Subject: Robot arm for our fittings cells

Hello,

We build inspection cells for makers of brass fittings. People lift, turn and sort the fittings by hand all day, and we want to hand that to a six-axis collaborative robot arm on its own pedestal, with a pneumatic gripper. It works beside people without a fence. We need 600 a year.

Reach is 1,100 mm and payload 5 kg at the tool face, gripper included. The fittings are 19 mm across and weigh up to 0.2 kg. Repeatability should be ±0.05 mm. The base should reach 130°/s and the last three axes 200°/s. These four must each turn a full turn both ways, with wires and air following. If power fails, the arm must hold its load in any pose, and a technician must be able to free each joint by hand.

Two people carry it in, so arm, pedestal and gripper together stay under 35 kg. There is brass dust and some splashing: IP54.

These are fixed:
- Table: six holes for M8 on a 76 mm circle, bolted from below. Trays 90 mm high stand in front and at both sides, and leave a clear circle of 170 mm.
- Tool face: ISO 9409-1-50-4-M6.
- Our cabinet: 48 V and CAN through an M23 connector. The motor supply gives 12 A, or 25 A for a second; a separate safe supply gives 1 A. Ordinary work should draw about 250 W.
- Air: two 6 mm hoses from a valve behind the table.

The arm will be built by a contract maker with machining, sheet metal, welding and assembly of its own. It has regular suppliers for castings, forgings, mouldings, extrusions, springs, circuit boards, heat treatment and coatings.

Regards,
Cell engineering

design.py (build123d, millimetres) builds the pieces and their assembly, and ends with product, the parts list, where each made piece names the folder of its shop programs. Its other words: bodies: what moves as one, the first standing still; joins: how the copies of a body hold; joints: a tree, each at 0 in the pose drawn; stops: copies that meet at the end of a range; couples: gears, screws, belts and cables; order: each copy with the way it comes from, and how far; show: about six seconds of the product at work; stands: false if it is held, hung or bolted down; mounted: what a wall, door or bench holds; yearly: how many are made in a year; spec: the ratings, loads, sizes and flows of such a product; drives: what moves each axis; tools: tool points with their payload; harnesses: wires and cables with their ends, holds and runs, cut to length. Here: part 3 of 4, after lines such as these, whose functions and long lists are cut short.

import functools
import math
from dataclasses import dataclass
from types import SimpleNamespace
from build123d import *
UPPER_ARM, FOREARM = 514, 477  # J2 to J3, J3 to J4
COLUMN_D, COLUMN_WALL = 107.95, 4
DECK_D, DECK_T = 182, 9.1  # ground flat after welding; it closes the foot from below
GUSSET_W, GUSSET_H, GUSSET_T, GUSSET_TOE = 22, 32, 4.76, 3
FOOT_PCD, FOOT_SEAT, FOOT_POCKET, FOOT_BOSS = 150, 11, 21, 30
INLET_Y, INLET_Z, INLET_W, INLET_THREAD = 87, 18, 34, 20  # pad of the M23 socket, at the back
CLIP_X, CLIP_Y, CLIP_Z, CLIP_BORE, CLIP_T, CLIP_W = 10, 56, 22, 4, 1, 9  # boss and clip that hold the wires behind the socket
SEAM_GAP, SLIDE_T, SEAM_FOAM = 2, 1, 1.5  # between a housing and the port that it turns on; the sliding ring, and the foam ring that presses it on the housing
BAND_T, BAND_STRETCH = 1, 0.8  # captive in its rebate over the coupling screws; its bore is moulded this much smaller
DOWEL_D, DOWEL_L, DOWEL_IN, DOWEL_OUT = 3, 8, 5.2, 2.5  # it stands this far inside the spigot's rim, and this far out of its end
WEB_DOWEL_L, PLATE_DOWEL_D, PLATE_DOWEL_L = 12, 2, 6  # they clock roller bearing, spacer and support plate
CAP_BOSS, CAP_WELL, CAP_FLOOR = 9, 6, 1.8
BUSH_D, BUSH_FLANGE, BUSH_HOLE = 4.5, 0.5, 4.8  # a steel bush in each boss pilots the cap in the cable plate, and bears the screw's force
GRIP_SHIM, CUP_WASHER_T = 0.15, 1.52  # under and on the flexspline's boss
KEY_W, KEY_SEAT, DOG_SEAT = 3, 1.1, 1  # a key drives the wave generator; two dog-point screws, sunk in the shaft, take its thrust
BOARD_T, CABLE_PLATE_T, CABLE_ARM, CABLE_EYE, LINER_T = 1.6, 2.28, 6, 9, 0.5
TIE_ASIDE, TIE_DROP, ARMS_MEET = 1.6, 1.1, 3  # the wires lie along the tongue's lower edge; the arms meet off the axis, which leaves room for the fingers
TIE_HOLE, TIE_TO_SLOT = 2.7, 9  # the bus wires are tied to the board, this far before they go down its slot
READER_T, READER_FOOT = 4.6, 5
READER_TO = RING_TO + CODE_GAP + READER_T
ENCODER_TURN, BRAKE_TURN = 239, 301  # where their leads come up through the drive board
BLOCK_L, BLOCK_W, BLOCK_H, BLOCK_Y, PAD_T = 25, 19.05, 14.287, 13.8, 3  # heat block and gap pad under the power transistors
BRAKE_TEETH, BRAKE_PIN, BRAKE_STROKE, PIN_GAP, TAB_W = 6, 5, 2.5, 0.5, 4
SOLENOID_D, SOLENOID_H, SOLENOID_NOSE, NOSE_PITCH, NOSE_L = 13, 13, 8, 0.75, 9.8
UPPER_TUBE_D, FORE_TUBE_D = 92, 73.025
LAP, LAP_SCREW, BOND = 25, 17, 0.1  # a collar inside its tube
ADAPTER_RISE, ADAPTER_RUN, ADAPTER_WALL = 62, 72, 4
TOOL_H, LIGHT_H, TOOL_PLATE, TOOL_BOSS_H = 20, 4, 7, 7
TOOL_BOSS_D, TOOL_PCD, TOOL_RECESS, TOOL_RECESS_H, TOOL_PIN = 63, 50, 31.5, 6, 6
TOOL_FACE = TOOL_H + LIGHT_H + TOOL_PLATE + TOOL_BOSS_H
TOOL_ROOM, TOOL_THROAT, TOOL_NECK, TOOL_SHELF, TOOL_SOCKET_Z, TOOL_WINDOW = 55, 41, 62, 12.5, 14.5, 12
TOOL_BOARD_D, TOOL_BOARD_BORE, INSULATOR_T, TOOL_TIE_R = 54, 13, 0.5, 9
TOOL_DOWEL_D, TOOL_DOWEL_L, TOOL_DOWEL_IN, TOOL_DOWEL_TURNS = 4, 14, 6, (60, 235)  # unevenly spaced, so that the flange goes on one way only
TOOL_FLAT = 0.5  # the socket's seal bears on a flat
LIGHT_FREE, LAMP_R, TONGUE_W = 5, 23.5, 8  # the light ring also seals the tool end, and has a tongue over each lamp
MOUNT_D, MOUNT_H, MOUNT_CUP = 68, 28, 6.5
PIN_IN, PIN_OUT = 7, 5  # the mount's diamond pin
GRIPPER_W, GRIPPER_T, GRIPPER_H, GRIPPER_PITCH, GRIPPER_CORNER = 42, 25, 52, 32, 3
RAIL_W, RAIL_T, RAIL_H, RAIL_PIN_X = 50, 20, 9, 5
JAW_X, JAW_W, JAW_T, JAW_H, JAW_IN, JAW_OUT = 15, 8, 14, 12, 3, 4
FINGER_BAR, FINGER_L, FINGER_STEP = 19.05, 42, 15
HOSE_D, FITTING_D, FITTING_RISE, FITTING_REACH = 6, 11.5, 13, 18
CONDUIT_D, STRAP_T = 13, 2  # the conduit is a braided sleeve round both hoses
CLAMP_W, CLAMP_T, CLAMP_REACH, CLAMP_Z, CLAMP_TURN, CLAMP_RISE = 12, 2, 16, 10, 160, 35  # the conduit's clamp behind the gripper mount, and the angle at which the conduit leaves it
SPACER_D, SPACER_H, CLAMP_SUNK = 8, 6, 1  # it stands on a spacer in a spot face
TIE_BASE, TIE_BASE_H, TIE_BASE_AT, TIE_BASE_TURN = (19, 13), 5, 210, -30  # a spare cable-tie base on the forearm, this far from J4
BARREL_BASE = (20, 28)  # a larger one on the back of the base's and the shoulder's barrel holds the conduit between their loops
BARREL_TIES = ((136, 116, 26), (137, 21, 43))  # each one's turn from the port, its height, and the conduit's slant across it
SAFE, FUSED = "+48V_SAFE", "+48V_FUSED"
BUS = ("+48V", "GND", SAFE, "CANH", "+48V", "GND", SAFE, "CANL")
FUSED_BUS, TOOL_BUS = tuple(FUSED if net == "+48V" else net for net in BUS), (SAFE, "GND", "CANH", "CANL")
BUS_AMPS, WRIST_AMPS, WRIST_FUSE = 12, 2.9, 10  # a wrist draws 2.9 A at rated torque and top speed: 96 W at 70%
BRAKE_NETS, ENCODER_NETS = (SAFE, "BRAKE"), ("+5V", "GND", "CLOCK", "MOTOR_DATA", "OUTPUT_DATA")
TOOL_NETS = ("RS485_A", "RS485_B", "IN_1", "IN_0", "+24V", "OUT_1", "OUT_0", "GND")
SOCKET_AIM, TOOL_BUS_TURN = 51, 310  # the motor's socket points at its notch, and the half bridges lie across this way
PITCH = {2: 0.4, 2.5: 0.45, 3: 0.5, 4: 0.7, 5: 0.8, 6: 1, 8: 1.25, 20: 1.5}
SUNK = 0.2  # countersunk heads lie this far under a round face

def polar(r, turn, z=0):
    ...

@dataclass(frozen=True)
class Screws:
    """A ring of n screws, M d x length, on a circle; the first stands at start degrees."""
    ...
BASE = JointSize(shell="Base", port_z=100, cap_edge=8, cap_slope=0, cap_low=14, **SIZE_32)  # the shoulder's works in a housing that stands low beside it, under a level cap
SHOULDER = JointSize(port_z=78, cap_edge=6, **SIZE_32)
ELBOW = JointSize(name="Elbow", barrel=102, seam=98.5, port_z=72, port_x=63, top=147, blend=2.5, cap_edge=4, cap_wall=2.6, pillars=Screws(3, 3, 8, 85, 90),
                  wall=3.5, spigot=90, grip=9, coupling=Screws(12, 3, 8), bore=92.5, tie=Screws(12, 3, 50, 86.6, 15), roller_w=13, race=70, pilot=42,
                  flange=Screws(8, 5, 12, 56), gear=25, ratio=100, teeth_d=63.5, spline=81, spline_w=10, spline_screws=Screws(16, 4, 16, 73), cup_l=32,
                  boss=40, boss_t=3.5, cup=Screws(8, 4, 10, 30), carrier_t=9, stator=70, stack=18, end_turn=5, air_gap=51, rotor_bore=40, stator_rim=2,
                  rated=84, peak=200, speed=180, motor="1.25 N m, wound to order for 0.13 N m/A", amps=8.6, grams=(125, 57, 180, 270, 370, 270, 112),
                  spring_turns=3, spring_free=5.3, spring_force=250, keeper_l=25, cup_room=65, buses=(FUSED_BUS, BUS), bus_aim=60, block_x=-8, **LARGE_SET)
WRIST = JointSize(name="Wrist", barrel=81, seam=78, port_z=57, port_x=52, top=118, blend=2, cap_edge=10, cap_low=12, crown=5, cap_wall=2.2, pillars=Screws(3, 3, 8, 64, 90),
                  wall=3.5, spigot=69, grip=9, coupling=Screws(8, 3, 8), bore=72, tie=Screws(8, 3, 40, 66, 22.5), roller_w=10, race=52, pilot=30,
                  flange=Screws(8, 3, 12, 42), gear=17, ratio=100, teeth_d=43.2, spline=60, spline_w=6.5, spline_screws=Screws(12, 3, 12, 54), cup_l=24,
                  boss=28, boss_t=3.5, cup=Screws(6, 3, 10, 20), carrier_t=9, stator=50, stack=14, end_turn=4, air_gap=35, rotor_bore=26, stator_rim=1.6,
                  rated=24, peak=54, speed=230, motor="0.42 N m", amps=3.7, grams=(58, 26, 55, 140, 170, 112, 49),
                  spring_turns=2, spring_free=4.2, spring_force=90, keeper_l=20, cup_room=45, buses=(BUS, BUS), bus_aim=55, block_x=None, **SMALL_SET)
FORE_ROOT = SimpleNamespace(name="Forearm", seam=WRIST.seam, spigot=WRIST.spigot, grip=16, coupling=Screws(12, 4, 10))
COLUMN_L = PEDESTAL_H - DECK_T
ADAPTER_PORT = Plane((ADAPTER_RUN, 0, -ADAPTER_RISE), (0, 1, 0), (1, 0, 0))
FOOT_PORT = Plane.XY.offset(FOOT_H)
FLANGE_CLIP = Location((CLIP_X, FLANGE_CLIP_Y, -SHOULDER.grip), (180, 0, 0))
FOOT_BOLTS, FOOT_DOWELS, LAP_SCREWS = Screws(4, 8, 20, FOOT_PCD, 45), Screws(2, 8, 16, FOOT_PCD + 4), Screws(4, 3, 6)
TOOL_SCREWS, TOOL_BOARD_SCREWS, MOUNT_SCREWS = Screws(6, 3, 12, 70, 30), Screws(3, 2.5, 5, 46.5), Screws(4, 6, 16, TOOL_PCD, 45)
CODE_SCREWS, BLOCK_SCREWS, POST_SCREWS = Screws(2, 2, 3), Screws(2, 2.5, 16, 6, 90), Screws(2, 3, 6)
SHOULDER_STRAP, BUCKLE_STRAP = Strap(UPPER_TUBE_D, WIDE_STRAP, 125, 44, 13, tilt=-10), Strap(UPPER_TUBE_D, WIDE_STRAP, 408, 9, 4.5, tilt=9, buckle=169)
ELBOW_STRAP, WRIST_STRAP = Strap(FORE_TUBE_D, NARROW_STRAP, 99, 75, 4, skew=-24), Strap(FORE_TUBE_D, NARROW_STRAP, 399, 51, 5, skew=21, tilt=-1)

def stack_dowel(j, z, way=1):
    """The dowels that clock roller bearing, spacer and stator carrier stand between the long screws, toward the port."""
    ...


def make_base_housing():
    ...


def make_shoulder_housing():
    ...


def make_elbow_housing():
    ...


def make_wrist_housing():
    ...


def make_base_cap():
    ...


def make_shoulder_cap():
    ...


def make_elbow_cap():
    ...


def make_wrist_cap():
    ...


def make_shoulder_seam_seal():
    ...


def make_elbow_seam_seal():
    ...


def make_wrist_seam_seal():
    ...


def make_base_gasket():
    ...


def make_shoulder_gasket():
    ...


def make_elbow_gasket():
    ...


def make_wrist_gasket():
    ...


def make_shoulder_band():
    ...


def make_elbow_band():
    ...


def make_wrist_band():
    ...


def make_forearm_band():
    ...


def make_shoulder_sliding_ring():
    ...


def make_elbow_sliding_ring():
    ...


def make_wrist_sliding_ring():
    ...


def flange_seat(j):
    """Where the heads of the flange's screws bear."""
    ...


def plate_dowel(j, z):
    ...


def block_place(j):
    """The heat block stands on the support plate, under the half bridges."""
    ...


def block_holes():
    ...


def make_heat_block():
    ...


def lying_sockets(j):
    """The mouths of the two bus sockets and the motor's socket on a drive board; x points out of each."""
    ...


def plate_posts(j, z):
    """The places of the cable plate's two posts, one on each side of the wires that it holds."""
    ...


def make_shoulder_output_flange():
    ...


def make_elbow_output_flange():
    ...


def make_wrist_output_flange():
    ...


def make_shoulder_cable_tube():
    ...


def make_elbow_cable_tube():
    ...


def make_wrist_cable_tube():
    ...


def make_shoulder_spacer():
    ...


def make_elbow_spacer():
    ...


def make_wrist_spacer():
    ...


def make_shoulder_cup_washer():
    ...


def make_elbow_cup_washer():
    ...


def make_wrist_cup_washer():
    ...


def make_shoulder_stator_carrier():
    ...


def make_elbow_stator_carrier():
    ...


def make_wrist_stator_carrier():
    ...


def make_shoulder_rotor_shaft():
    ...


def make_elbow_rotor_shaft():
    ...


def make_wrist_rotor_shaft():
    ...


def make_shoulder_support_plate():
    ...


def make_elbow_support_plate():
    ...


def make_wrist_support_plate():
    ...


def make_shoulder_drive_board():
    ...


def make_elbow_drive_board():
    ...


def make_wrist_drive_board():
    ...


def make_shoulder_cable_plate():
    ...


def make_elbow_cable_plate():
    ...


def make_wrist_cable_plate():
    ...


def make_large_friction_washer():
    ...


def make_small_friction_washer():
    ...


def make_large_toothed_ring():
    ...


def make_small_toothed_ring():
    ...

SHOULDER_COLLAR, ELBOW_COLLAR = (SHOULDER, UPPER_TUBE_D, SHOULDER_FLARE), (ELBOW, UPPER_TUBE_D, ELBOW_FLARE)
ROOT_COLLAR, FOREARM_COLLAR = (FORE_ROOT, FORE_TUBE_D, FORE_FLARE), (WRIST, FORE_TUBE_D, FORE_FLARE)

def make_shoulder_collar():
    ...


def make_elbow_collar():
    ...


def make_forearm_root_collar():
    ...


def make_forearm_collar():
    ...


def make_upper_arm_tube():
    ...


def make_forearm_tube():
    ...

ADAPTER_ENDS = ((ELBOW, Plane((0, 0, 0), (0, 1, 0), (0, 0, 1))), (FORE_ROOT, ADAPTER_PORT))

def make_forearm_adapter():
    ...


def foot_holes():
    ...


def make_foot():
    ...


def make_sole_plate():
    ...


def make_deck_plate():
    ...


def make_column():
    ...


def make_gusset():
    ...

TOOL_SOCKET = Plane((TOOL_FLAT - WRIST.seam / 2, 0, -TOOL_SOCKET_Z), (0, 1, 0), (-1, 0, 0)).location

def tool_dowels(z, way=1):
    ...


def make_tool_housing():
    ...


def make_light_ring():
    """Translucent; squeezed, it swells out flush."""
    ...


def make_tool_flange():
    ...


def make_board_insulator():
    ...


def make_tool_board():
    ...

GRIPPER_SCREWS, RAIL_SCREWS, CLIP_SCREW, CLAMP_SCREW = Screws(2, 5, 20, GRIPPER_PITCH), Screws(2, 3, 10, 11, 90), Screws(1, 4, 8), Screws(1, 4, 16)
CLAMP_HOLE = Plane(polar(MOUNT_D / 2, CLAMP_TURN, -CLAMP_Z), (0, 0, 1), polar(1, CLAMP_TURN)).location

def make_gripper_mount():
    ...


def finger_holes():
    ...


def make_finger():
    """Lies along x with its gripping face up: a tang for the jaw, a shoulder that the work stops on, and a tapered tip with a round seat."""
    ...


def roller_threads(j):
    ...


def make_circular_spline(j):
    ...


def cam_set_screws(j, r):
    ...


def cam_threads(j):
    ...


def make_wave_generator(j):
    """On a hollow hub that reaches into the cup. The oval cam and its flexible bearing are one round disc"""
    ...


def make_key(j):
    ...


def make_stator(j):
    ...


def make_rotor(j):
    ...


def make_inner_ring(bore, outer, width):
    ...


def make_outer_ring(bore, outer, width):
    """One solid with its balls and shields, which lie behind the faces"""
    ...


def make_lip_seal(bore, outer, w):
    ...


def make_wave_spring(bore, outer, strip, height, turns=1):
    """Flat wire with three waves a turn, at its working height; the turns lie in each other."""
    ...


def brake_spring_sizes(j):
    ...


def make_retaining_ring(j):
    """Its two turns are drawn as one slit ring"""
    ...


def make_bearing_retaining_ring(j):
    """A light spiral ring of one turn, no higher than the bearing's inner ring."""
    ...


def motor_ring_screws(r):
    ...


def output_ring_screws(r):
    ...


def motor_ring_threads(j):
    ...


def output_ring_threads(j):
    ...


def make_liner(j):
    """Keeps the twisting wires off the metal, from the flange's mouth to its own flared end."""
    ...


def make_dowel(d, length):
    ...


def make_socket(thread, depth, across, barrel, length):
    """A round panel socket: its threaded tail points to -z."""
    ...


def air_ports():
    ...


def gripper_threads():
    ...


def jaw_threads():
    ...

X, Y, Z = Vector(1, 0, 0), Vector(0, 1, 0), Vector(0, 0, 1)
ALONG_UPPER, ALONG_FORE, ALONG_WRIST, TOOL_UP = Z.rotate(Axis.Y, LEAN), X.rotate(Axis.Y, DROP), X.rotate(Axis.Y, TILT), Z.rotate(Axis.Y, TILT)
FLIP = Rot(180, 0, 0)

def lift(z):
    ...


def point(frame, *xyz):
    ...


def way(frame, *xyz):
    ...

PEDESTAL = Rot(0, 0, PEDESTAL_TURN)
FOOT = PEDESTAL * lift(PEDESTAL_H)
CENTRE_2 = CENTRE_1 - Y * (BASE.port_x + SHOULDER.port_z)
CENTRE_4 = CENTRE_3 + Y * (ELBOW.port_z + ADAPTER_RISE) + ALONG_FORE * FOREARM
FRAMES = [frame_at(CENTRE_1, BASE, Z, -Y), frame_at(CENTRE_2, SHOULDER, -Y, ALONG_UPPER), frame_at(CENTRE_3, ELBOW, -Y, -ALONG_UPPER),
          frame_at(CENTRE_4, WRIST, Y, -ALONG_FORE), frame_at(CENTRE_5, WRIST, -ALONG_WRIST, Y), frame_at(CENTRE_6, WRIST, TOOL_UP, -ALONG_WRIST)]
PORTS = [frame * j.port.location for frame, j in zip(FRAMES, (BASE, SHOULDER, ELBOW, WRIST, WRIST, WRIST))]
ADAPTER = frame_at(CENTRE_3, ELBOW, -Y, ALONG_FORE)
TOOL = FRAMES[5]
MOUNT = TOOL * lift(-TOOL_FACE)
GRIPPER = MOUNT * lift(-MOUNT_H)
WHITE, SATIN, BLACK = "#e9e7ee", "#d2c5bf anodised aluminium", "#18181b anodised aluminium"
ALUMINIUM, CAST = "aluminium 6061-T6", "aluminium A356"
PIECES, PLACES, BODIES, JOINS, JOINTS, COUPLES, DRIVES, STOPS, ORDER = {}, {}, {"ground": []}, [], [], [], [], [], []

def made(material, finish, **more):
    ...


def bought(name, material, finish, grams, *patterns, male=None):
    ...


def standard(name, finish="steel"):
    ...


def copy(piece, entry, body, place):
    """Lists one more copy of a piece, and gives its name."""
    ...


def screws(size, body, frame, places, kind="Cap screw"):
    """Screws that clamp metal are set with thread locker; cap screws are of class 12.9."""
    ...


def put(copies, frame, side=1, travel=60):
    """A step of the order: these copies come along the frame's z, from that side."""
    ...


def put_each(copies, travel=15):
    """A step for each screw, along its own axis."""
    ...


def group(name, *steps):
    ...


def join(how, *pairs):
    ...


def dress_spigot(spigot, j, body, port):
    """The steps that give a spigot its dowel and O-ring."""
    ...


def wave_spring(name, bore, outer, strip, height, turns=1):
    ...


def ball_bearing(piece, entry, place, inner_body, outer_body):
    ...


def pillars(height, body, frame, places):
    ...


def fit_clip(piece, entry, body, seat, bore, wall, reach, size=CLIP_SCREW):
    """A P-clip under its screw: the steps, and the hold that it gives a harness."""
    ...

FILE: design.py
def fit_joint(name, j, frame, out, case, driven, reverse=False, last=()):
    """One joint, built aside. frame: its housing, on the body case; out: the port that its output flange sits in, on the body driven; reverse: the housing is what moves; last: further steps."""
    rotor, clutch, pin_body, size, kit = f"{name} rotor", f"{name} brake star", f"{name} brake pin", j.name, j.kit
    gear = f"strain wave reducer to order, hollow {'high-torque ' * (j.kit == 'Large')}cup set {j.gear}, {j.ratio} to 1, {j.rated} N m"
    roller = f"sealed crossed roller bearing to order, for gear size {j.gear}, bolted, {j.tube + 1} x {j.bore:g}"
    motor = f"frameless torque motor {j.stator} x {j.stack}, bore {j.rotor_bore}, 48 V, {j.motor}"
    solenoid = f"brake solenoid 48 V, 6 W to pull, 1.5 W to hold, tubular, spring-extended {BRAKE_PIN} mm pin with pull knob, M{SOLENOID_NOSE} x {NOSE_PITCH} nose"
    encoder = f"inductive absolute encoder {j.code}"
    spline_g, cup_g, cam_g, outer_g, inner_g, stator_g, rotor_g = j.grams

    # Rotor with its brake; both bearings are pressed on by their inner rings
    ball = standard(f"BEARING {j.ball_name}")
    shaft = copy(f"{size} rotor shaft", made("steel C45", "blackened steel"), rotor, frame)
    magnets = copy(f"{size} rotor", bought(motor, "steel ring with neodymium magnets", "nickel", rotor_g), rotor, frame * lift(j.stack_from))
    spring = copy(f"{size} brake spring", wave_spring(f"nested wave spring, {j.spring_turns} turns, free {j.spring_free}, {j.spring_force} N", *brake_spring_sizes(j)), rotor, frame * lift(j.brake_from))
    washers = [copy(f"{kit} friction washer", made("phosphor bronze", "bronze"), rotor, frame * lift(j.star_from + side * j.star_t)) for side in (-1, 1)]
    star = copy(f"{kit} toothed ring", made("spring steel", "blackened steel"), clutch, frame * lift(j.star_from))
    snap = copy(f"{kit} retaining ring", {**bought(f"spiral retaining ring for shaft {j.shaft_step}, groove {j.snap_groove[0]} x {j.snap_groove[1]}", "spring steel", "steel", round(j.shaft_step * j.snap_t / 19, 1)),
                                          "flexible": True}, rotor, frame * lift(j.snap_from))
    front = ball_bearing(f"{kit} rotor bearing", ball, frame * lift(j.front_from), rotor, case)
    rear = ball_bearing(f"{kit} rotor bearing", ball, frame * lift(j.rear_from), rotor, case)
    light_ring = bought(f"light spiral retaining ring for shaft {j.shaft}, groove {j.thrust_groove[0]} x {j.thrust_groove[1]}", "spring steel", "steel", round(j.shaft * math.prod(j.thrust_ring) / 40, 1))
    thrust = copy(f"{kit} bearing retaining ring", {**light_ring, "flexible": True}, rotor, frame * lift(j.thrust_from))
    spindle = group(f"{name} spindle", {"put": [shaft]}, *[put(each, frame) for each in (magnets, spring, washers[0], star, washers[1], snap, rear)], put(front, frame, -1), put(thrust, frame, -1))

    # Motor, with the rotor on both its bearings and the wave generator on the shaft's nose
    carrier = copy(f"{size} stator carrier", made(ALUMINIUM, "aluminium"), case, frame)
    seal = copy(f"{kit} lip seal", bought(f"rotary shaft seal {j.shaft} x {j.seal[0]} x {j.seal[1]}, nbr", "rubber NBR", "black rubber", 2), case, frame * lift(j.seal_from))
    stator = copy(f"{size} stator", bought(motor, "laminated silicon steel, potted copper", "copper", stator_g), case, frame * lift(j.stack_from))
    key = copy(f"{kit} key", bought(f"parallel key DIN6885 A {KEY_W} x {KEY_W} x {j.key_l}, steel C45", "steel C45", "bright steel", round(0.067 * j.key_l, 1)), rotor, frame * j.key_seat.location)
    cam = copy(f"{size} wave generator", bought(gear, "bearing steel", "bright steel", cam_g, *cam_threads(j)), rotor, frame)
    d, length = j.set_screw
    dog = bought(f"dog-point set screw DIN 915 M{d}x{length}", "alloy steel", "blackened steel", 0.3, male=(d, PITCH[d], length - DOG_SEAT - 0.3))
    grubs = [copy(f"Dog screw M{d}x{length}", dog, rotor, frame * place) for place in cam_set_screws(j, j.shaft / 2 - DOG_SEAT + length)]
    tube_seal = copy(f"{kit} tube seal", bought(f"rotary shaft seal {j.tube} x {j.tube_seal[0]} x {j.tube_seal[1]}, nbr", "rubber NBR", "black rubber", 1.5), rotor, frame * lift(j.cam_from))
    plate_pin = copy("Plate dowel", standard(f"ISO2338 {PLATE_DOWEL_D}x{PLATE_DOWEL_L}"), case, frame * plate_dowel(j, j.carrier_to + DOWEL_OUT - PLATE_DOWEL_L))
    preload = copy(f"{kit} bearing spring", wave_spring(f"wave spring washer for bearing {j.ball_name}, {60 if kit == 'Large' else 40} N", *j.preload), case, frame * lift(j.rear_to))
    plate = copy(f"{size} support plate", made(ALUMINIUM, "aluminium"), case, frame)
    plate_top = frame * lift(j.plate_to)
    motor_ring = copy(f"{kit} motor encoder ring", bought(f"17 bit code disc on a hub, bore {j.shaft}, for {encoder}", "aluminium", "green", j.code // 4, motor_ring_threads(j)), rotor, plate_top)
    drive = group(f"{name} motor", {"put": [carrier]}, put(plate_pin, frame, 1, 12), put(seal, frame, 1, 80), put(stator, frame, 1, 80), put(spindle, frame, 1, 120),
                  put(preload, frame), put(plate, frame), put(screws(j.plate_screws, case, frame, j.plate_screws.axial(j.plate_to)), frame),
                  put(motor_ring, frame), *put_each(screws(CODE_SCREWS, rotor, plate_top, motor_ring_screws(j.shaft / 2 + CODE_SCREWS.length), "Set screw"), 10),
                  *put_each([key], 8), put(cam, frame, -1), *put_each(grubs), put(tube_seal, frame, -1))

    # Output side. The gear room is packed with grease; the faces of bearing, spacer, carrier and housing get an anaerobic sealant, which is not drawn
    outer = copy(f"{size} roller bearing outer ring", bought(roller, "bearing steel", "grey steel", outer_g), case, frame)
    inner = copy(f"{size} roller bearing inner ring", bought(roller, "bearing steel", "bright steel", inner_g, *roller_threads(j)), driven, out)
    cup = copy(f"{size} flexspline", bought(gear, "alloy steel", "bright steel", cup_g), driven, out)
    grip = copy(f"{size} friction shim", bought(f"diamond-coated friction shim for the boss of gear size {j.gear}, friction 0.5", "steel", "grey steel", round(j.boss ** 2 / 1600, 1)), driven, out * lift(j.boss_from - GRIP_SHIM))
    washer = copy(f"{size} cup washer", made("spring steel", "steel"), driven, out * lift(j.boss_from + j.boss_t))
    output = group(f"{name} output", {"put": [outer, inner]}, put(grip, frame), put(cup, frame), put(washer, frame),
                   put(screws(j.cup, driven, out, j.cup.axial(j.boss_from + j.boss_t + CUP_WASHER_T)), frame))
    flange = copy(f"{size} output flange", made("aluminium 7075-T6", "anodised aluminium"), driven, out)
    tube = copy(f"{size} cable tube", made("case-hardening steel 16MnCr5", "blackened steel"), driven, out)
    stem = group(f"{name} flange", {"put": [flange]}, put(tube, frame), *dress_spigot(flange, j, driven, out))
    slide = copy(f"{size} sliding ring", made("acetal (POM)", "#b9bdd6 plastic"), driven, out * lift(SEAM_GAP - SLIDE_T))
    foam = copy(f"{size} seam seal", made("foam", "#cfcdd4 rubber"), driven, out * lift((SEAM_GAP - SLIDE_T - SEAM_FOAM) / 2))

    # The gear is meshed in view, through the open back: the circular spline slides over the cup while that is still round. Two short screws keep bearing and spacer on the web.
    shell = copy(f"{j.shell} housing", made(CAST, WHITE + " paint"), case, frame)
    web_pin = copy("Web dowel", standard(f"ISO2338 {DOWEL_D}x{WEB_DOWEL_L}"), case, frame * stack_dowel(j, (j.roller_to + j.web_to - WEB_DOWEL_L) / 2))
    ring = copy(f"{size} spacer", made(ALUMINIUM, "aluminium"), case, frame)
    ring_pin = copy("Coupling dowel", standard(f"ISO2338 {DOWEL_D}x{DOWEL_L}"), case, frame * stack_dowel(j, j.carrier_from + DOWEL_OUT - DOWEL_L))
    spline = copy(f"{size} circular spline", bought(gear, "ductile iron", "grey steel", spline_g), case, frame)
    meshing = [{"put": [shell]}, put(web_pin, frame, -1), put(output, frame, -1, 80), put(group(f"{name} spacer", {"put": [ring]}, put(ring_pin, frame, 1, 12)), frame, 1, 150),
               put(screws(j.keepers, case, frame, j.keepers.axial(j.roller_from, -1)), frame, -1),
               put(spline, frame, 1, 150), put(screws(j.spline_screws, case, frame, j.spline_screws.axial(j.cup_to)), frame, 1, 150),
               {**put(drive, frame, 1, 150), "note": "The wave generator goes in last: turn the rotor slowly by its code disc's hub as the cam enters, until the carrier drops on its dowel. "
                                                     "Then turn it on; a drag that rises and falls means an off-centre mesh."},
               put(screws(j.tie, case, frame, j.tie.axial(j.roller_from, -1)), frame, -1, 100)]

    # Rear stack. Both encoder rings are held by set screws, so that flange, gear and support plate come off again
    coil = copy("Brake solenoid", bought(solenoid, "zinc steel", "zinc steel", 12, male=(SOLENOID_NOSE, NOSE_PITCH, NOSE_L)), case, frame * Pos(j.pin_r, 0, j.coil_from))
    pin = copy(f"{kit} brake pin", bought(solenoid, "hardened steel", "bright steel", 4.5), pin_body, frame * Pos(j.pin_r, 0, j.coil_from))
    output_ring = copy(f"{kit} output encoder ring", bought(f"19 bit code disc on a hub, bore {j.tube}, for {encoder}", "aluminium", "green", j.code // 9, output_ring_threads(j)), driven, plate_top)
    reader = copy(f"{kit} encoder reader", bought(f"two-sided reader of {encoder}, scans all round, 0.2 off centre at most, 5 V", "aluminium", "black plastic", j.code // 4), case, plate_top)
    steady = ball_bearing(f"{kit} tube bearing", bought(f"sealed ball bearing {j.steady_name}-2RS, {j.tube} x {j.steady[0]} x {j.steady[1]}", "bearing steel", "steel", j.tube / 8),
                          plate_top * lift(READER_TO - j.steady[1]), driven, case)
    encoders = [put(group(f"{name} reader", {"put": [reader]}, put(steady, frame)), frame), put(screws(j.reader_screws, case, plate_top, j.reader_screws.axial(READER_TO)), frame),
                put(output_ring, frame), *put_each(screws(CODE_SCREWS, driven, plate_top, output_ring_screws(j.tube / 2 + CODE_SCREWS.length), "Set screw"), 10)]
    cooling = []
    if j.block_x:  # a wrist's transistors lose under 1 W, and need no block
        seat = frame * block_place(j)
        block = copy("Heat block", made(ALUMINIUM, "aluminium"), case, seat)
        pad = copy("Gap pad", bought(f"soft thermal pad {BLOCK_L} x {BLOCK_W - 2:.0f} x {PAD_T}, 5 W/mK, insulating, self-adhesive", "soft rubber", "#8fa3b8 rubber", 4), case, seat * Pos(0, -1, BLOCK_H))
        join("glue", (pad, block))
        cooling = [put(block, frame), put(screws(BLOCK_SCREWS, case, seat * lift(-block_holes().well[1]), block_holes().places), frame), put(pad, frame)]
    liner = copy(f"{size} tube liner", bought(f"PTFE sleeve {j.tube_bore} x {j.tube_bore - 2 * LINER_T:g}, {j.tube_to - j.tube_from:.0f} long, flared at one end", "PTFE", "white plastic",
                                              round(j.tube_bore * (j.tube_to - j.tube_from) / 300, 1)), driven, out)
    lower, upper = pillars(j.pillar_h, case, frame, j.pillars.axial(j.plate_to)), pillars(j.post_h, case, frame, j.pillars.axial(j.board_to))
    board = copy(f"{size} drive board", made("FR4", "green"), case, frame * lift(j.board_from))
    nuts = [copy("Post nut", standard("ISO4032 M3", "zinc steel"), case, frame * place * FLIP) for place in plate_posts(j, j.board_from)]
    card = group(f"{name} board", {"put": [board]}, put(pillars(j.post_h, case, frame, plate_posts(j, j.board_to)), frame), put(nuts, frame, -1))
    bridge = copy(f"{size} cable plate", made("aluminium 5052-H32", "aluminium"), case, frame * lift(j.bridge_from))
    unit = group(name, *meshing, put(stem, frame, -1, 160), put(screws(j.flange, driven, out, j.flange.axial(flange_seat(j), -1)), frame, -1), put(slide, frame, -1), put(foam, frame, -1),
                 put([coil, pin], frame), *encoders, *cooling, put(liner, frame, 1, 160), put(lower, frame), put(card, frame), put(upper, frame),
                 put(bridge, frame), put(screws(POST_SCREWS, case, frame, plate_posts(j, j.bridge_to), "Button screw"), frame), *last)
    # The front bearing locates the rotor: its inner ring stands between a shoulder and a retaining ring, and its outer ring slides into the carrier with retaining compound
    join("press", (seal, carrier), (tube_seal, cam), (front[0], shaft), (rear[0], shaft), (liner, tube), (web_pin, shell), (ring_pin, ring), (plate_pin, carrier))
    join("glue", (magnets, shaft), (stator, carrier), (front[1], carrier), (steady[1], reader), (tube, flange))

    axis = {"at": point(frame, 0, 0, 0), "axis": way(frame, 0, 0, 1)}
    # No joint has a hard stop. The controller keeps each within two turns, and the wrist off the base, which leaves the elbow about 160 degrees each side of straight.
    JOINTS.extend([{"name": name, "type": "hinge", "on": driven if reverse else case, "moves": case if reverse else driven, **axis, "range": [-360, 360]},
                   {"name": rotor, "type": "hinge", "on": case, "moves": rotor, **axis},
                   {"name": clutch, "type": "hinge", "on": rotor, "moves": clutch, **axis, "holds_by": [washers[0], star]},
                   {"name": pin_body, "type": "slide", "on": case, "moves": pin_body, "at": point(frame, j.pin_r, 0, j.plate_to), "axis": way(frame, 0, 0, -1), "range": [0, BRAKE_STROKE]}])
    STOPS.extend({"joint": pin_body, "at": end, "between": [pin, coil]} for end in (0, BRAKE_STROKE))
    COUPLES.append({"follows": rotor, "drive": name, "ratio": j.ratio if reverse else -j.ratio, "between": [cam, cup], "unit": True})
    DRIVES.extend([{"joint": name, "by": [stator, magnets], "rated": j.rated, "peak": j.peak, "speed": j.speed, "brake": True},
                   {"joint": pin_body, "by": [coil, pin], "rated": 1, "peak": 3, "speed": 500}])
    return SimpleNamespace(name=name, j=j, frame=frame, out=out, case=case, driven=driven, unit=unit, shell=shell, board=board, stator=stator, coil=coil, reader=reader, card=card, bridge=bridge)


def couple(unit, j, body, port, side=1, dark=False):
    """Brings a spigot into its port (side 1) or a port onto its spigot (-1), and screws them together."""
    ring_screws = screws(j.coupling, body, port, j.coupling.radial(j.seam / 2 - BAND_T - SUNK, -j.grip / 2), "Sunk screw")
    cover = copy("Tool band", made("silicone", "black rubber", folder="wrist_band"), body, port) if dark else copy(f"{j.name} band", made("silicone", WHITE + " rubber"), body, port)
    ORDER.extend([put(unit, port, side, 30), *put_each(ring_screws), {"put": [cover], "in_place": "opened"}])


def fit_tube(name, body, first, last):
    """A tube with its two collars; first and last: (piece, its sizes, its port)."""
    tube = copy(f"{name} tube", made("aluminium 6063-T6", SATIN), body, first[2] * lift(first[1][2]))
    steps = [{"put": [tube]}]
    for piece, (j, d, flare), port in (first, last):
        end = copy(piece, made(ALUMINIUM, SATIN), body, port)
        join("glue", (end, tube))
        steps += [put(end, port, -1), *put_each(screws(LAP_SCREWS, body, port, LAP_SCREWS.radial(d / 2 - SUNK, flare + LAP_SCREW), "Sunk screw")), *dress_spigot(end, j, body, port)]
    return group(f"{name.lower()} tube", *steps)


def close_joint(joint):
    j, frame = joint.j, joint.frame
    seal = copy(f"{j.shell} gasket", made("foam", "#cfcdd4 rubber"), joint.case, frame * j.rim.location)
    lid = copy(f"{j.shell} cap", made("PC-ABS", WHITE + " plastic"), joint.case, frame)
    bush = bought(f"flanged compression limiter M3, {BUSH_D} x {CAP_FLOOR + CABLE_PLATE_T:.1f}", "stainless steel 304", "steel", 0.3)
    bushes = [copy("Cap bush", bush, joint.case, frame * place) for place in j.pillars.axial(j.bridge_to)]
    screw = bought("sealing socket cap screw M3x8, O-ring under the head", "stainless steel 304", "blackened steel", 0.9, male=(3, PITCH[3], 8))  # set dry: thread locker cracks PC-ABS
    lid_screws = [copy("Sealing screw M3x8", screw, joint.case, frame * place) for place in j.pillars.axial(j.bridge_to + CAP_FLOOR + BUSH_FLANGE)]
    join("press", *[(each, lid) for each in bushes])
    join("glue", (seal, joint.shell))  # self-adhesive
    ORDER.extend([put(seal, frame, 1, 80), put(group(f"{joint.name} cap", {"put": [lid]}, put(bushes, frame)), frame, 1, 80), put(lid_screws, frame)])


# Pedestal and foot
PAINTED_STEEL = made("mild steel S235", "#dcd8da paint")
sole = copy("Sole plate", PAINTED_STEEL, "ground", PEDESTAL)
column = copy("Column", PAINTED_STEEL, "ground", PEDESTAL)
deck = copy("Deck plate", PAINTED_STEEL, "ground", FOOT * lift(-DECK_T))
join("weld", (column, sole), (column, deck))
ORDER += [{"put": [sole]}, put(column, FOOT), put(deck, FOOT)]
for walls, z, tip in (([column], 0, 90), ([column, deck], COLUMN_L, -90)):  # the lower gussets bear on the table
    for k in range(4):
        outward = PEDESTAL * Rot(0, 0, 90 * k)
        gusset = copy("Gusset", PAINTED_STEEL, "ground", outward * Location((COLUMN_D / 2, 0, z), (tip, 0, 0)) * lift(-GUSSET_T / 2))
        join("weld", *[(gusset, wall) for wall in walls])
        ORDER.append(put(gusset, outward * Rot(0, 90, 0)))
foot_dowels = [copy("Foot dowel", standard("ISO2338 8x16"), "ground", FOOT * p) for p in FOOT_DOWELS.axial(-DECK_T)]
join("press", *[(pin, deck) for pin in foot_dowels])
EARTH, INLET, CLIP = (FOOT * holes.places[0] for holes in foot_holes()[2:])
foot = copy("Foot", made(CAST, WHITE + " paint"), "ground", FOOT)
inlet = copy("Supply socket", bought("circular connector M23 hybrid, 8 pins and earth, panel, M20 x 1.5 tail, 28 A", "brass", "nickel", 60, male=(INLET_THREAD, 1.5, 7)), "ground", INLET)
earth_screw = screws(Screws(1, 4, 8), "ground", EARTH, [lift(0.8)])
P_CLIP = bought(f"nylon P-clip for a bundle of {CLIP_BORE}, M4", "PA6", "black plastic", 0.5)
foot_clip, flange_clip = (fit_clip("Cable clip", P_CLIP, "ground", seat, CLIP_BORE, CLIP_T, CLIP_X) for seat in (CLIP, FOOT * FOOT_PORT.location * FLANGE_CLIP))
ORDER.append(put(foot_dowels, FOOT))
ORDER += [put(group("foot", {"put": [foot]}, put(inlet, INLET), put(earth_screw, EARTH), *foot_clip.steps), FOOT),
          put(screws(FOOT_BOLTS, "ground", FOOT, FOOT_BOLTS.axial(FOOT_SEAT)), FOOT, 1, 100)]

# The arm, from the foot outward
J1 = fit_joint("base", BASE, FRAMES[0], FOOT * FOOT_PORT.location, "turret", "ground", reverse=True, last=flange_clip.steps)
couple(J1.unit, SHOULDER, "ground", J1.out)
J2 = fit_joint("shoulder", SHOULDER, FRAMES[1], PORTS[0], "upper arm", "turret", reverse=True)
couple(J2.unit, SHOULDER, "turret", J2.out)
couple(fit_tube("Upper arm", "upper arm", ("Shoulder collar", SHOULDER_COLLAR, PORTS[1]), ("Elbow collar", ELBOW_COLLAR, PORTS[2])), SHOULDER, "upper arm", PORTS[1])
J3 = fit_joint("elbow", ELBOW, FRAMES[2], ADAPTER * ADAPTER_ENDS[0][1].location, "upper arm", "forearm")
couple(J3.unit, ELBOW, "upper arm", PORTS[2], -1)
couple(copy("Forearm adapter", made(CAST, WHITE + " paint"), "forearm", ADAPTER), ELBOW, "forearm", J3.out, -1)
FORE_PORT = ADAPTER * ADAPTER_PORT.location
couple(fit_tube("Forearm", "forearm", ("Forearm root collar", ROOT_COLLAR, FORE_PORT), ("Forearm collar", FOREARM_COLLAR, PORTS[3])), FORE_ROOT, "forearm", FORE_PORT)
J4 = fit_joint("wrist 1", WRIST, FRAMES[3], PORTS[4], "forearm", "wrist link 1")
couple(J4.unit, WRIST, "forearm", PORTS[3], -1)
J5 = fit_joint("wrist 2", WRIST, FRAMES[4], PORTS[5], "wrist link 1", "wrist link 2")
couple(J5.unit, WRIST, "wrist link 1", PORTS[4], -1)
J6 = fit_joint("wrist 3", WRIST, FRAMES[5], TOOL, "wrist link 2", "tool")
couple(J6.unit, WRIST, "wrist link 2", PORTS[5], -1)
ARM = (J1, J2, J3, J4, J5, J6)

# Tool end
TOOL_BOARD = TOOL * lift(-TOOL_SHELF - INSULATOR_T) * FLIP
tool_housing = copy("Tool housing", made(ALUMINIUM, BLACK), "tool", TOOL)
flange_pin = bought(f"hardened dowel pin DIN 6325, {TOOL_DOWEL_D} m6 x {TOOL_DOWEL_L}", "bearing steel 100Cr6", "bright steel", 1.4)  # 770 N on each at the wrist's peak, with no help from friction
flange_pins = [copy("Flange dowel", flange_pin, "tool", TOOL * place) for place in tool_dowels(TOOL_DOWEL_IN - TOOL_H, -1)]
join("press", *[(pin, tool_housing) for pin in flange_pins])
couple(group("tool housing", {"put": [tool_housing]}, put(flange_pins, TOOL, -1, 20)), WRIST, "tool", TOOL, -1, dark=True)
tool_socket = copy("Tool socket", bought("circular connector M8 A, 8 pins, panel, with O-ring and leads, 30 V, 1.5 A", "brass", "nickel", 5, male=(8, 1, 6)), "tool", TOOL * TOOL_SOCKET)
tool_board = copy("Tool board", made("FR4", "green"), "tool", TOOL_BOARD)
insulator = copy("Board insulator", made("PET", "white plastic"), "tool", TOOL * lift(-TOOL_SHELF) * FLIP)
ORDER += [*put_each([tool_socket]), put(insulator, TOOL, -1), put(tool_board, TOOL, -1), put(screws(TOOL_BOARD_SCREWS, "tool", TOOL_BOARD, TOOL_BOARD_SCREWS.axial(BOARD_T)), TOOL, -1)]
for each in ARM:
    close_joint(each)
light_ring = copy("Light ring", made("silicone", "#8c96ff plastic"), "tool", TOOL * lift(-TOOL_H - (LIGHT_H + LIGHT_FREE) / 2))
tool_flange = copy("Tool flange", made(ALUMINIUM, BLACK), "tool", TOOL)

ORDER += [put(light_ring, TOOL, -1), put(tool_flange, TOOL, -1), put(screws(TOOL_SCREWS, "tool", TOOL, TOOL_SCREWS.axial(TOOL_BOSS_H + 3.5 - TOOL_FACE, -1)), TOOL, -1)]

# Gripper
GRIPPER_UNIT = "pneumatic parallel gripper, double-acting with closing spring, cylinder bore 20, stroke 14, 6 bar, 45 N, 15 N a jaw without air"
mount = copy("Gripper mount", made(ALUMINIUM, "anodised aluminium"), "tool", MOUNT)
mount_pin = copy("Tool dowel", bought(f"diamond locating pin {TOOL_PIN} g6, shank {TOOL_PIN} r6, {PIN_IN + PIN_OUT} long", "hardened steel", "bright steel", 2.4), "tool", MOUNT * Pos(0, TOOL_PCD / 2, -PIN_IN))
join("press", (mount_pin, mount))
gripper = copy("Gripper body", bought(GRIPPER_UNIT, "aluminium", "#777173 anodised aluminium", 160, *gripper_threads()), "tool", GRIPPER)
guide = copy("Gripper rail", bought(GRIPPER_UNIT, "hardened steel", "bright steel", 38), "tool", GRIPPER * lift(-GRIPPER_H))
fittings = [copy("Air fitting", bought(f"compact push-in elbow on a hexagon stud M5, for {HOSE_D} mm hose, swivelling, 10 bar", "PBT-GF30", "black plastic", 5, male=(5, 0.8, 4)), "tool", GRIPPER * p) for p in air_ports()]
jaws, finger_steps = [], []
for name, turn in (("left jaw", 0), ("right jaw", 180)):
    rail = GRIPPER * Rot(0, 0, turn) * Pos(JAW_X, 0, -GRIPPER_H - RAIL_H)
    seat = rail * Plane((JAW_W / 2 + FINGER_BAR - FINGER_STEP, 0, -1), (0, 0, -1), (-1, 0, 0)).location
    jaws.append(copy("Gripper jaw", bought(GRIPPER_UNIT, "hardened steel", "bright steel", 16, *jaw_threads()), name, rail))
    finger_steps += [put(copy("Finger", made("steel C45", "nickel"), name, seat), seat, -1),
                     put(screws(Screws(2, 3, 10), name, seat, [p * lift(FINGER_STEP - FINGER_BAR) * FLIP for p in finger_holes()[0].places]), seat, -1)]
    JOINTS.append({"name": name, "type": "slide", "on": "tool", "moves": name, "at": point(rail, 0, 0, 0), "axis": way(rail, 1, 0, 0), "range": [-JAW_IN, JAW_OUT]})
    STOPS += [{"joint": name, "at": end, "between": [jaws[-1], guide]} for end in (-JAW_IN, JAW_OUT)]
    DRIVES.append({"joint": name, "by": [gripper, jaws[-1]], "rated": 45, "peak": 60, "speed": 100})
hand = group("gripper", {"put": [gripper, guide, *jaws]}, put(screws(RAIL_SCREWS, "tool", GRIPPER, RAIL_SCREWS.axial(3.5 - RAIL_H - GRIPPER_H, -1)), GRIPPER, -1),
             *finger_steps, *put_each(fittings), put(mount, MOUNT), put(screws(GRIPPER_SCREWS, "tool", MOUNT, GRIPPER_SCREWS.axial(12 - MOUNT_H)), MOUNT), put(mount_pin, MOUNT))
ORDER += [put(hand, MOUNT, -1), put(screws(MOUNT_SCREWS, "tool", MOUNT, MOUNT_SCREWS.axial(-8.5, -1)), MOUNT, -1, 140)]
SPOT_FACE = MOUNT * CLAMP_HOLE * lift(-CLAMP_SUNK)
sleeve = copy("Clamp spacer", bought(f"spacer sleeve for M4, {SPACER_D} x {SPACER_H}", "aluminium", BLACK, 0.6), "tool", SPOT_FACE)
clamp = fit_clip("Conduit clamp", bought(f"rubber-lined steel P-clip DIN 3016, {CONDUIT_D:.0f} x {CLAMP_W}, M4", "zinc steel", "black rubber", 7), "tool",
                 SPOT_FACE * lift(SPACER_H) * Rot(0, 0, CLAMP_RISE), CONDUIT_D, CLAMP_T, CLAMP_REACH, CLAMP_SCREW)
ORDER += [put(sleeve, SPOT_FACE), *clamp.steps]

# Straps: the conduit lies toward +x of each
UPPER_BACK, FORE_TOP = ALONG_UPPER.rotate(Axis.Y, -90), ALONG_FORE.rotate(Axis.Y, -90)
STRAPS, TIES = [], []
for piece, strap in (("Shoulder strap", SHOULDER_STRAP), ("Buckle strap", BUCKLE_STRAP), ("Elbow strap", ELBOW_STRAP), ("Wrist strap", WRIST_STRAP)):
    body, root, along, top = ("upper arm", CENTRE_2, ALONG_UPPER, UPPER_BACK) if strap.tube == UPPER_TUBE_D else ("forearm", CENTRE_4 - ALONG_FORE * FOREARM, ALONG_FORE, FORE_TOP)
    place = Plane(root + along * strap.at, top * polar(1, strap.turn).X + Y * polar(1, strap.turn).Y, along).location
    kind = f"rubber-lined cinch strap {strap.width} wide with padded conduit loop, for a tube of {strap.tube:.0f}" + ", cam buckle" * bool(strap.buckle)
    name = copy(piece, bought(kind, "fabric", "black fabric", strap.width // 2), body, place)
    join("tie", (name, f"{body.capitalize()} tube-1"))  # drawn tight and closed by hook and loop
    ORDER.append({"put": [name], "in_place": "wound"})
    STRAPS.append({"by": name, "at": point(place, *strap.eye.origin), "along": way(place, *strap.eye.z_dir)})


def stick_tie_base(piece, size, on, body, seat):
    name = copy(piece, bought(f"self-adhesive cable-tie base for tubes, {size[0]} x {size[1]}", "PA6", "white plastic", round(size[0] * size[1] / 400, 1)), body, seat)
    join("glue", (name, on))
    ORDER.append(put(name, seat))
    return name


tie_up = FORE_TOP * polar(1, TIE_BASE_TURN).X + Y * polar(1, TIE_BASE_TURN).Y
stick_tie_base("Tie base", TIE_BASE, "Forearm tube-1", "forearm", Plane(CENTRE_4 - ALONG_FORE * TIE_BASE_AT + tie_up * FORE_TUBE_D / 2, ALONG_FORE, tie_up).location)
for each, (turn, z, slant) in zip((J1, J2), BARREL_TIES):
    seat = each.frame * Plane(polar(each.j.barrel / 2, turn, z), Z, polar(1, turn)).location
    TIES.append({"tie": stick_tie_base("Barrel tie base", BARREL_BASE, each.shell, each.case, seat), "at": point(seat, 0, 0, TIE_BASE_H + CONDUIT_D / 2), "along": way(seat, *polar(1, slant))})

# Wiring. The control box stands apart. At the stop button it brakes the motors to rest; after 0.5 s at most its safety relay opens both rails, by two contacts each.
# The safe rail alone feeds the gate drivers and the brake solenoids, and no turning motor can feed it back: without it no bridge switches, and every pin springs in.
# To start, each drive takes the weight off its pin before the solenoid pulls; both encoders are absolute, so it has full torque at once.
# The box keeps each joint's count of turns, and asks for it again if a joint was moved without power or changed. Its chopper takes the braking energy.
# Rails:  48 V for the motors, 12 A without end and 25 A for a second, behind an electronic breaker; the box plans all moves within that power. It comes by the supply socket
#         and goes from board to board ("Bus" harnesses) on two wires and contacts a pole: AWG20 up to the elbow, and behind the elbow board's slow 10 A fuse AWG22, then AWG24.
#         All three wrists at rated torque and top speed draw 8.7 A; the box holds them to that without end, and to 15 A for a second
#         48 V safe rail, 1 A, behind a 1.6 A fuse in the box, on two AWG26 (one to the tool): brakes, the boards' own supplies and the tool board
#         12 V, 0.3 A (gates), 5 V, 0.15 A (encoders) and 3.3 V, 0.1 A (logic), made from the safe rail on each drive board
#         24 V, 0.6 A (tool socket, lamps) and 3.3 V, 0.1 A, made on the tool board
# On each drive board: motor on the three half bridges, socket J3 (14, 8.6 or 3.7 A at rated torque); brake solenoid on the switch Q7, socket J4; both encoders on J5.
# The gripper takes its air from a valve by the control box, through two hoses in the conduit outside.
HARNESSES = []
PLUG_L, PLUG_H = 7, 3.5  # a Nano-Fit plug stands out of its socket, with its middle above the board
COLOURS = ("red", "black", "white", "blue", "green", "yellow", "grey", "brown")
LEADS = {"Shoulder": (73, 55, 45, "AWG16"), "Elbow": (63, 55, 45, "AWG18"), "Wrist": (51, 50, 39, "AWG22")}  # free lengths for motor, brake and encoder; the motor's wire


def leads(name, after, unit, frame, at, out, board, ref, route, nets, size, amps, **more):
    """The wires that a unit comes with, to a socket of its board."""
    HARNESSES.append({"name": name, "after": after, "runs": [["unit", *route, "plug"]],
                      "ends": {"unit": {"on": unit, "by": "lead", "at": point(frame, *at), "out": way(frame, *out), "row": way(frame, 0, 1, 0), **more}, "plug": {"board": board, "ref": ref, "fitted_in_place": bool(more)}},
                      "wires": [[net, f"unit.{k}", f"plug.{k}", f"{size} PTFE {COLOURS[k - 1]}", amps] for k, net in enumerate(nets, 1)]})


for each in ARM:
    j, frame, title = each.j, each.frame, each.name.capitalize()
    motor_l, brake_l, encoder_l, motor_wire = LEADS[j.name]
    leads(f"{title} motor", each.card, each.stator, frame, (j.stator_rim - j.stator / 2, 0, j.stack_to + j.end_turn / 2), (-1, 0, 0), each.board, "J3",
          [motor_l, *[point(frame, -j.pillars.pcd / 2 - 1, 0, z) for z in (j.carrier_to, j.board_from - 2)]], "UVW", motor_wire, j.amps)
    for role, unit, turn, start, ref, length, nets, size, amps in (
            ("brake", each.coil, BRAKE_TURN, Location((j.pin_r, -SOLENOID_D / 2, 0), -90), "J4", brake_l, BRAKE_NETS, "AWG26", 0.13),
            ("encoder", each.reader, ENCODER_TURN, Location(polar(j.code / 2 + 3, ENCODER_TURN), ENCODER_TURN), "J5", encoder_l, ENCODER_NETS, "AWG28", 0.1)):
        leads(f"{title} {role}", each.card, unit, frame * start, (0, 0, j.plate_to + READER_TO - READER_T / 2), (1, 0, 0), each.board, ref,
              [length, *[point(frame, *polar(j.notch_r + 3.5, turn, z)) for z in (j.board_from - 2, j.board_to + 6)]], nets, size, amps)


def by_tube(joint, aside=0):
    """An end of a bus harness: from the socket J1, along the cable plate's tongue, to which it is tied, and down the lined cable tube, in which it twists. aside: from the plug's middle to that of the pins in use."""
    j, frame = joint.j, joint.frame
    tail = round(math.hypot(j.bus_r - PLUG_L - j.tie_r, j.post_h - TIE_DROP - PLUG_H), 1)
    return SimpleNamespace(end={"board": joint.board, "ref": "J1", "out": way(frame, 0, 1, 0), "fitted_in_place": True}, nets=j.buses[0], tail=[tail],
                           hold={"tie": joint.bridge, "after": joint.bridge, "at": point(frame, aside, -j.tie_r, j.bridge_from - TIE_DROP), "along": way(frame, 0, 1, 0)},
                           way=[point(frame, 0, 0, z) for z in (j.tube_to - 4, j.port_z, 8 - j.grip)])


def by_port(joint, after=None):
    """From the socket J2 to a tie on the board, and down the flat on the motor to the port. The plug passes this way as it is."""
    j, frame, after = joint.j, joint.frame, after or joint.unit
    mouth, tie = frame * lift(j.board_to + PLUG_H) * lying_sockets(j)[1], j.bus_back - TIE_TO_SLOT
    return SimpleNamespace(end={"board": joint.board, "ref": "J2", "out": way(mouth, 1, 0, 0), "after": after}, nets=j.buses[1], tail=[tie - PLUG_L],
                           hold={"tie": joint.board, "after": after, "at": point(mouth, tie, 0, 0), "along": way(mouth, 1, 0, 0)},
                           way=[point(frame, j.pillars.pcd / 2 + 1, 0, z) for z in (j.board_from - 4, j.carrier_to, min(j.port_z + 16, j.carrier_to - 5))])


def bus_wires(first, last, size, amps):
    """Between the pins of the ends a and b. Each rail has two wires, which share its amps."""
    kinds = {"+48V": (size, "red", amps / 2), "GND": (size, "black", amps / last.count("GND")), SAFE: ("AWG26", "yellow", min(amps, 0.5)), "CANH": ("AWG26", "white", 0.05), "CANL": ("AWG26", "blue", 0.05)}
    wires = []
    for k, net in enumerate(last, 1):
        pin, (gauge, colour, load) = k if len(first) == len(last) else first.index(net) + 1, kinds[net]
        wires.append([net if first[pin - 1] == net else f"{FUSED}>{net}", f"a.{pin}", f"b.{k}", f"{gauge} PTFE flex {colour}", round(load, 2)])
    return wires


def bus(name, after, first, last, length, size, amps, between=(), cover="twisted"):
    """One link of the chain, held at both ends. Like sockets have their pins in the same order, so a plug does no harm in either."""
    HARNESSES.append({"name": name, "after": after, "ends": {key: {**side.end, "keyed": "by the length of the wires"} for key, side in (("a", first), ("b", last))},
                      "holds": {"hold a": first.hold, "hold b": last.hold}, "wires": bus_wires(first.nets, last.nets, size, amps),
                      "runs": [["a", *first.tail, "hold a"], {"via": ["hold a", length, *first.way, *between, *last.way[::-1], "hold b"], "cover": cover}, ["hold b", *last.tail, "b"]]})


# The links are loose, fine-stranded, thin-walled PTFE wires, laid up with a long twist, the two CAN wires round each other. Each size is chosen so that the cable tube's length alone
# takes a whole turn each way. Degrees a metre there, and what the thickest wire bears: base and shoulder 2420 of 2550, elbow 2740 of 2990, wrists 3340 of 3440, tool 3340 of 3950.
# A link is threaded, tied and tested in its joint on the bench; its other plug is led through the port as the next piece comes on.
# Under each tie the wires have a turn of glass-cloth tape, which is not drawn
# The foot is wired from its open underside before it is bolted down. Its lead and the base's link reach out far enough to be plugged together while the joint hangs 100 above it.
# The supply socket has crimp contacts; its wires are listed as its own leads
supply = {"on": inlet, "by": "lead", "at": point(INLET, 0, 0, -7), "out": way(INLET, 0, 0, -1), "row": way(INLET, 1, 0, 0)}
pair = {"by": "Nano-Fit 2x4", "at": point(FOOT, 0, -10, 6), "row": way(FOOT, 0, 1, 0), "after": J1.unit}
HARNESSES.append({"name": "Supply", "after": foot_clip.name, "ends": {"a": {**supply, "pitch": 1.6}, "b": {**pair, "out": way(FOOT, 1, 0, 0), "mates": "Bus to base.a"}},
                  "holds": {"clip": foot_clip.hold}, "wires": bus_wires(BUS, BUS, "AWG20", BUS_AMPS),
                  "runs": [["a", INLET_Y - 7 - CLIP_Y, "clip"], {"via": ["clip", 125, point(FOOT, 18, 36, 17), point(FOOT, 48, 12, 10), point(FOOT, 28, -10, 6), "b"], "cover": "twisted"}]})
by_foot = SimpleNamespace(end={**pair, "out": way(FOOT, -1, 0, 0), "mates": "Supply.b"}, nets=BUS, hold={**flange_clip.hold, "after": flange_clip.name}, way=[],
                          tail=[130, point(FOOT, -30, -10, 7), point(FOOT, -47, -28, 16), point(FOOT, -18, -42, 27)])
TOOL_TIE = TOOL_BOARD * Rot(0, 0, TOOL_BUS_TURN)
by_tool = SimpleNamespace(end={"board": tool_board, "ref": "J1", "after": tool_board}, nets=TOOL_BUS, tail=[3.2], way=[],
                          hold={"tie": tool_board, "after": tool_board, "at": point(TOOL_TIE, TOOL_TIE_R, 0, BOARD_T + 2.8), "along": way(TOOL_TIE, 1, 0, 0)})
bus("Bus to base", J1.card, by_foot, by_tube(J1), 195, "AWG20", BUS_AMPS)
bus("Bus to shoulder", J2.card, by_port(J1, J2.unit), by_tube(J2), 257, "AWG20", BUS_AMPS)
bus("Bus to elbow", J3.unit, by_port(J2), by_port(J3), 562, "AWG20", BUS_AMPS, [point(PORTS[1], 0, 14, 0), point(PORTS[2], 0, 6, 0)], cover="braid")
bus("Bus to wrist 1", J3.card, by_tube(J3), by_port(J4), 690, "AWG22", 3 * WRIST_AMPS, [point(ADAPTER, 20, 0, 14 - ADAPTER_RISE), point(FORE_PORT, 0, 0, 0), point(PORTS[3], 0, 6, 0)])
bus("Bus to wrist 2", J4.card, by_tube(J4), by_port(J5), 195, "AWG24", 2 * WRIST_AMPS)
bus("Bus to wrist 3", J5.card, by_tube(J5), by_port(J6), 195, "AWG24", WRIST_AMPS)
bus("Bus to tool", J6.card, by_tube(J6, aside=1.9), by_tool, 140, "AWG26", 0.4)
leads("Tool socket", tool_board, tool_socket, TOOL, (6 + TOOL_FLAT - WRIST.seam / 2, 0, -TOOL_SOCKET_Z), (1, 0, 0), tool_board, "J2", [17], TOOL_NETS, "AWG28", 0.6, pitch=0.85)
HARNESSES.append({"name": "Earth", "after": earth_screw[0], "runs": [["pin", 142, point(FOOT, 6, 10, 14), "ring"]], "wires": [["PE", "pin.1", "ring.1", "1.5 mm2 green-yellow"]],
                  "ends": {"pin": {**supply, "at": point(INLET, 0, 6, -7)}, "ring": {"on": earth_screw[0], "by": "ring M4", "at": point(EARTH, 0, 0, 0), "out": way(FOOT, 0.6, 0.8, 0), "row": way(EARTH, 0, 0, 1)}}})

# The conduit comes up behind the table. It has a free loop for the base, one for the shoulder, one over the elbow and one behind the three wrists, each with slack for the axes' whole range.
# Its end is clamped to the gripper mount
air = [{"on": fitting, "by": "fitting", "at": point(GRIPPER * p, FITTING_REACH, 0, FITTING_RISE), "out": way(GRIPPER * p, 1, 0, 0)} for fitting, p in zip(fittings, air_ports())]
HARNESSES.append({
    "name": "Air", "ends": {"valve": {"by": "open", "at": [-10, 230, 0], "out": [0, 0, 1]}, "shut": air[0], "open": air[1]},
    "holds": {"base tie": TIES[0], "shoulder tie": TIES[1], **{f"strap {k}": strap for k, strap in enumerate(STRAPS, 1)}, "clamp": clamp.hold,
              "mouth": {"at": [735, -183, 343], "along": [-0.85, -0.5, -0.65]}},
    "runs": [{"cover": "braid", "via": ["valve", 800, [-10, 230, 150], [0, 320, 250], [10, 235, 435], [75, 50, 335],
                                        "base tie", 520, [22, 90, 238], [55, 103, 120], [-98, 125, 154], [-78, 60, 160], [-76, -30, 220],
                                        "shoulder tie", 200, [-75, -122, 272], [-56, -115, 314], [-30, -106, 350],
                                        "strap 1", 294,
                                        "strap 2", 502, [124, -152, 752], [120, -132, 822], [163, -85, 865], [232, -20, 835], [267, 15, 770],
                                        "strap 3", 303,
                                        "strap 4", 880, [660, 30, 545], [910, 250, 485], [820, 125, 460], [840, 15, 430],
                                        "clamp", 69, "mouth"]},
             ["mouth", 123, [706, -197, 305], [684, -185, 328], "shut"], ["mouth", 79, [708, -190, 308], "open"]],
    "cables": [{"kind": f"PU hose {HOSE_D}x4 {colour}", "d": HOSE_D, "from": "valve", "to": end} for end, colour in (("shut", "black"), ("open", "blue"))]})

if __name__ == "__main__":
    def copies(piece, shape):
        return [place * shape for place in PLACES[piece]]

    assembly = Compound(children=[
        *copies("Sole plate", make_sole_plate()),  # Sole plate
        *copies("Column", make_column()),  # Column
        *copies("Deck plate", make_deck_plate()),  # Deck plate
        *copies("Gusset", make_gusset()),  # Gusset
        *copies("Foot", make_foot()),  # Foot
        *copies("Large friction washer", make_large_friction_washer()),  # Large friction washer
        *copies("Large toothed ring", make_large_toothed_ring()),  # Large toothed ring
        *copies("Shoulder rotor shaft", make_shoulder_rotor_shaft()),  # Shoulder rotor shaft
        *copies("Shoulder stator carrier", make_shoulder_stator_carrier()),  # Shoulder stator carrier
        *copies("Shoulder cup washer", make_shoulder_cup_washer()),  # Shoulder cup washer
        *copies("Shoulder output flange", make_shoulder_output_flange()),  # Shoulder output flange
        *copies("Shoulder cable tube", make_shoulder_cable_tube()),  # Shoulder cable tube
        *copies("Shoulder sliding ring", make_shoulder_sliding_ring()),  # Shoulder sliding ring
        *copies("Shoulder seam seal", make_shoulder_seam_seal()),  # Shoulder seam seal
        *copies("Base housing", make_base_housing()),  # Base housing
        *copies("Shoulder housing", make_shoulder_housing()),  # Shoulder housing
        *copies("Shoulder support plate", make_shoulder_support_plate()),  # Shoulder support plate
        *copies("Heat block", make_heat_block()),  # Heat block
        *copies("Shoulder drive board", make_shoulder_drive_board()),  # Shoulder drive board
        *copies("Shoulder spacer", make_shoulder_spacer()),  # Shoulder spacer
        *copies("Shoulder band", make_shoulder_band()),  # Shoulder band
        *copies("Upper arm tube", make_upper_arm_tube()),  # Upper arm tube
        *copies("Shoulder collar", make_shoulder_collar()),  # Shoulder collar
        *copies("Elbow collar", make_elbow_collar()),  # Elbow collar
        *copies("Elbow rotor shaft", make_elbow_rotor_shaft()),  # Elbow rotor shaft
        *copies("Elbow stator carrier", make_elbow_stator_carrier()),  # Elbow stator carrier
        *copies("Elbow cup washer", make_elbow_cup_washer()),  # Elbow cup washer
        *copies("Elbow output flange", make_elbow_output_flange()),  # Elbow output flange
        *copies("Elbow cable tube", make_elbow_cable_tube()),  # Elbow cable tube
        *copies("Elbow sliding ring", make_elbow_sliding_ring()),  # Elbow sliding ring
        *copies("Elbow seam seal", make_elbow_seam_seal()),  # Elbow seam seal
        *copies("Elbow housing", make_elbow_housing()),  # Elbow housing
        *copies("Elbow support plate", make_elbow_support_plate()),  # Elbow support plate
        *copies("Elbow drive board", make_elbow_drive_board()),  # Elbow drive board
        *copies("Elbow spacer", make_elbow_spacer()),  # Elbow spacer
        *copies("Elbow band", make_elbow_band()),  # Elbow band
        *copies("Forearm adapter", make_forearm_adapter()),  # Forearm adapter
        *copies("Forearm tube", make_forearm_tube()),  # Forearm tube
        *copies("Forearm root collar", make_forearm_root_collar()),  # Forearm root collar
        *copies("Forearm collar", make_forearm_collar()),  # Forearm collar
        *copies("Forearm band", make_forearm_band()),  # Forearm band
        *copies("Wrist band", make_wrist_band()),  # Wrist band
        *copies("Small friction washer", make_small_friction_washer()),  # Small friction washer
        *copies("Small toothed ring", make_small_toothed_ring()),  # Small toothed ring
        *copies("Wrist rotor shaft", make_wrist_rotor_shaft()),  # Wrist rotor shaft
        *copies("Wrist stator carrier", make_wrist_stator_carrier()),  # Wrist stator carrier
        *copies("Wrist cup washer", make_wrist_cup_washer()),  # Wrist cup washer
        *copies("Wrist output flange", make_wrist_output_flange()),  # Wrist output flange
        *copies("Wrist cable tube", make_wrist_cable_tube()),  # Wrist cable tube
        *copies("Wrist sliding ring", make_wrist_sliding_ring()),  # Wrist sliding ring
        *copies("Wrist seam seal", make_wrist_seam_seal()),  # Wrist seam seal
        *copies("Wrist housing", make_wrist_housing()),  # Wrist housing
        *copies("Wrist support plate", make_wrist_support_plate()),  # Wrist support plate
        *copies("Wrist drive board", make_wrist_drive_board()),  # Wrist drive board
        *copies("Wrist spacer", make_wrist_spacer()),  # Wrist spacer
        *copies("Tool housing", make_tool_housing()),  # Tool housing
        *copies("Tool band", make_wrist_band()),  # Tool band
        *copies("Tool board", make_tool_board()),  # Tool board
        *copies("Board insulator", make_board_insulator()),  # Board insulator
        *copies("Shoulder cable plate", make_shoulder_cable_plate()),  # Shoulder cable plate
        *copies("Base gasket", make_base_gasket()),  # Base gasket
        *copies("Shoulder gasket", make_shoulder_gasket()),  # Shoulder gasket
        *copies("Base cap", make_base_cap()),  # Base cap
        *copies("Shoulder cap", make_shoulder_cap()),  # Shoulder cap
        *copies("Elbow cable plate", make_elbow_cable_plate()),  # Elbow cable plate
        *copies("Elbow gasket", make_elbow_gasket()),  # Elbow gasket
        *copies("Elbow cap", make_elbow_cap()),  # Elbow cap
        *copies("Wrist cable plate", make_wrist_cable_plate()),  # Wrist cable plate
        *copies("Wrist gasket", make_wrist_gasket()),  # Wrist gasket
        *copies("Wrist cap", make_wrist_cap()),  # Wrist cap
        *copies("Light ring", make_light_ring()),  # Light ring
        *copies("Tool flange", make_tool_flange()),  # Tool flange
        *copies("Gripper mount", make_gripper_mount()),  # Gripper mount
        *copies("Finger", make_finger()),  # Finger
        *copies("Foot dowel", make_dowel(8, 16)),  # Foot dowel
        *copies("Supply socket", make_socket(INLET_THREAD, 7, 26, 23, 22)),  # Supply socket
        *copies("Large retaining ring", make_retaining_ring(ELBOW)),  # Large retaining ring
        *copies("Large bearing retaining ring", make_bearing_retaining_ring(ELBOW)),  # Large bearing retaining ring
        *copies("Large key", make_key(ELBOW)),  # Large key
        *copies("Shoulder rotor", make_rotor(SHOULDER)),  # Shoulder rotor
        *copies("Shoulder brake spring", make_wave_spring(*brake_spring_sizes(SHOULDER))),  # Shoulder brake spring
        *copies("Shoulder tube liner", make_liner(SHOULDER)),  # Shoulder tube liner
        *copies("Large lip seal", make_lip_seal(ELBOW.shaft, *ELBOW.seal)),  # Large lip seal
        *copies("Large tube seal", make_lip_seal(ELBOW.tube, *ELBOW.tube_seal)),  # Large tube seal
        *copies("Large rotor bearing inner ring", make_inner_ring(ELBOW.shaft, *ELBOW.ball)),  # Large rotor bearing inner ring
        *copies("Large rotor bearing outer ring", make_outer_ring(ELBOW.shaft, *ELBOW.ball)),  # Large rotor bearing outer ring
        *copies("Shoulder stator", make_stator(SHOULDER)),  # Shoulder stator
        *copies("Shoulder wave generator", make_wave_generator(SHOULDER)),  # Shoulder wave generator
        *copies("Large tube bearing inner ring", make_inner_ring(ELBOW.tube, *ELBOW.steady)),  # Large tube bearing inner ring
        *copies("Large tube bearing outer ring", make_outer_ring(ELBOW.tube, *ELBOW.steady)),  # Large tube bearing outer ring
        *copies("Shoulder circular spline", make_circular_spline(SHOULDER)),  # Shoulder circular spline
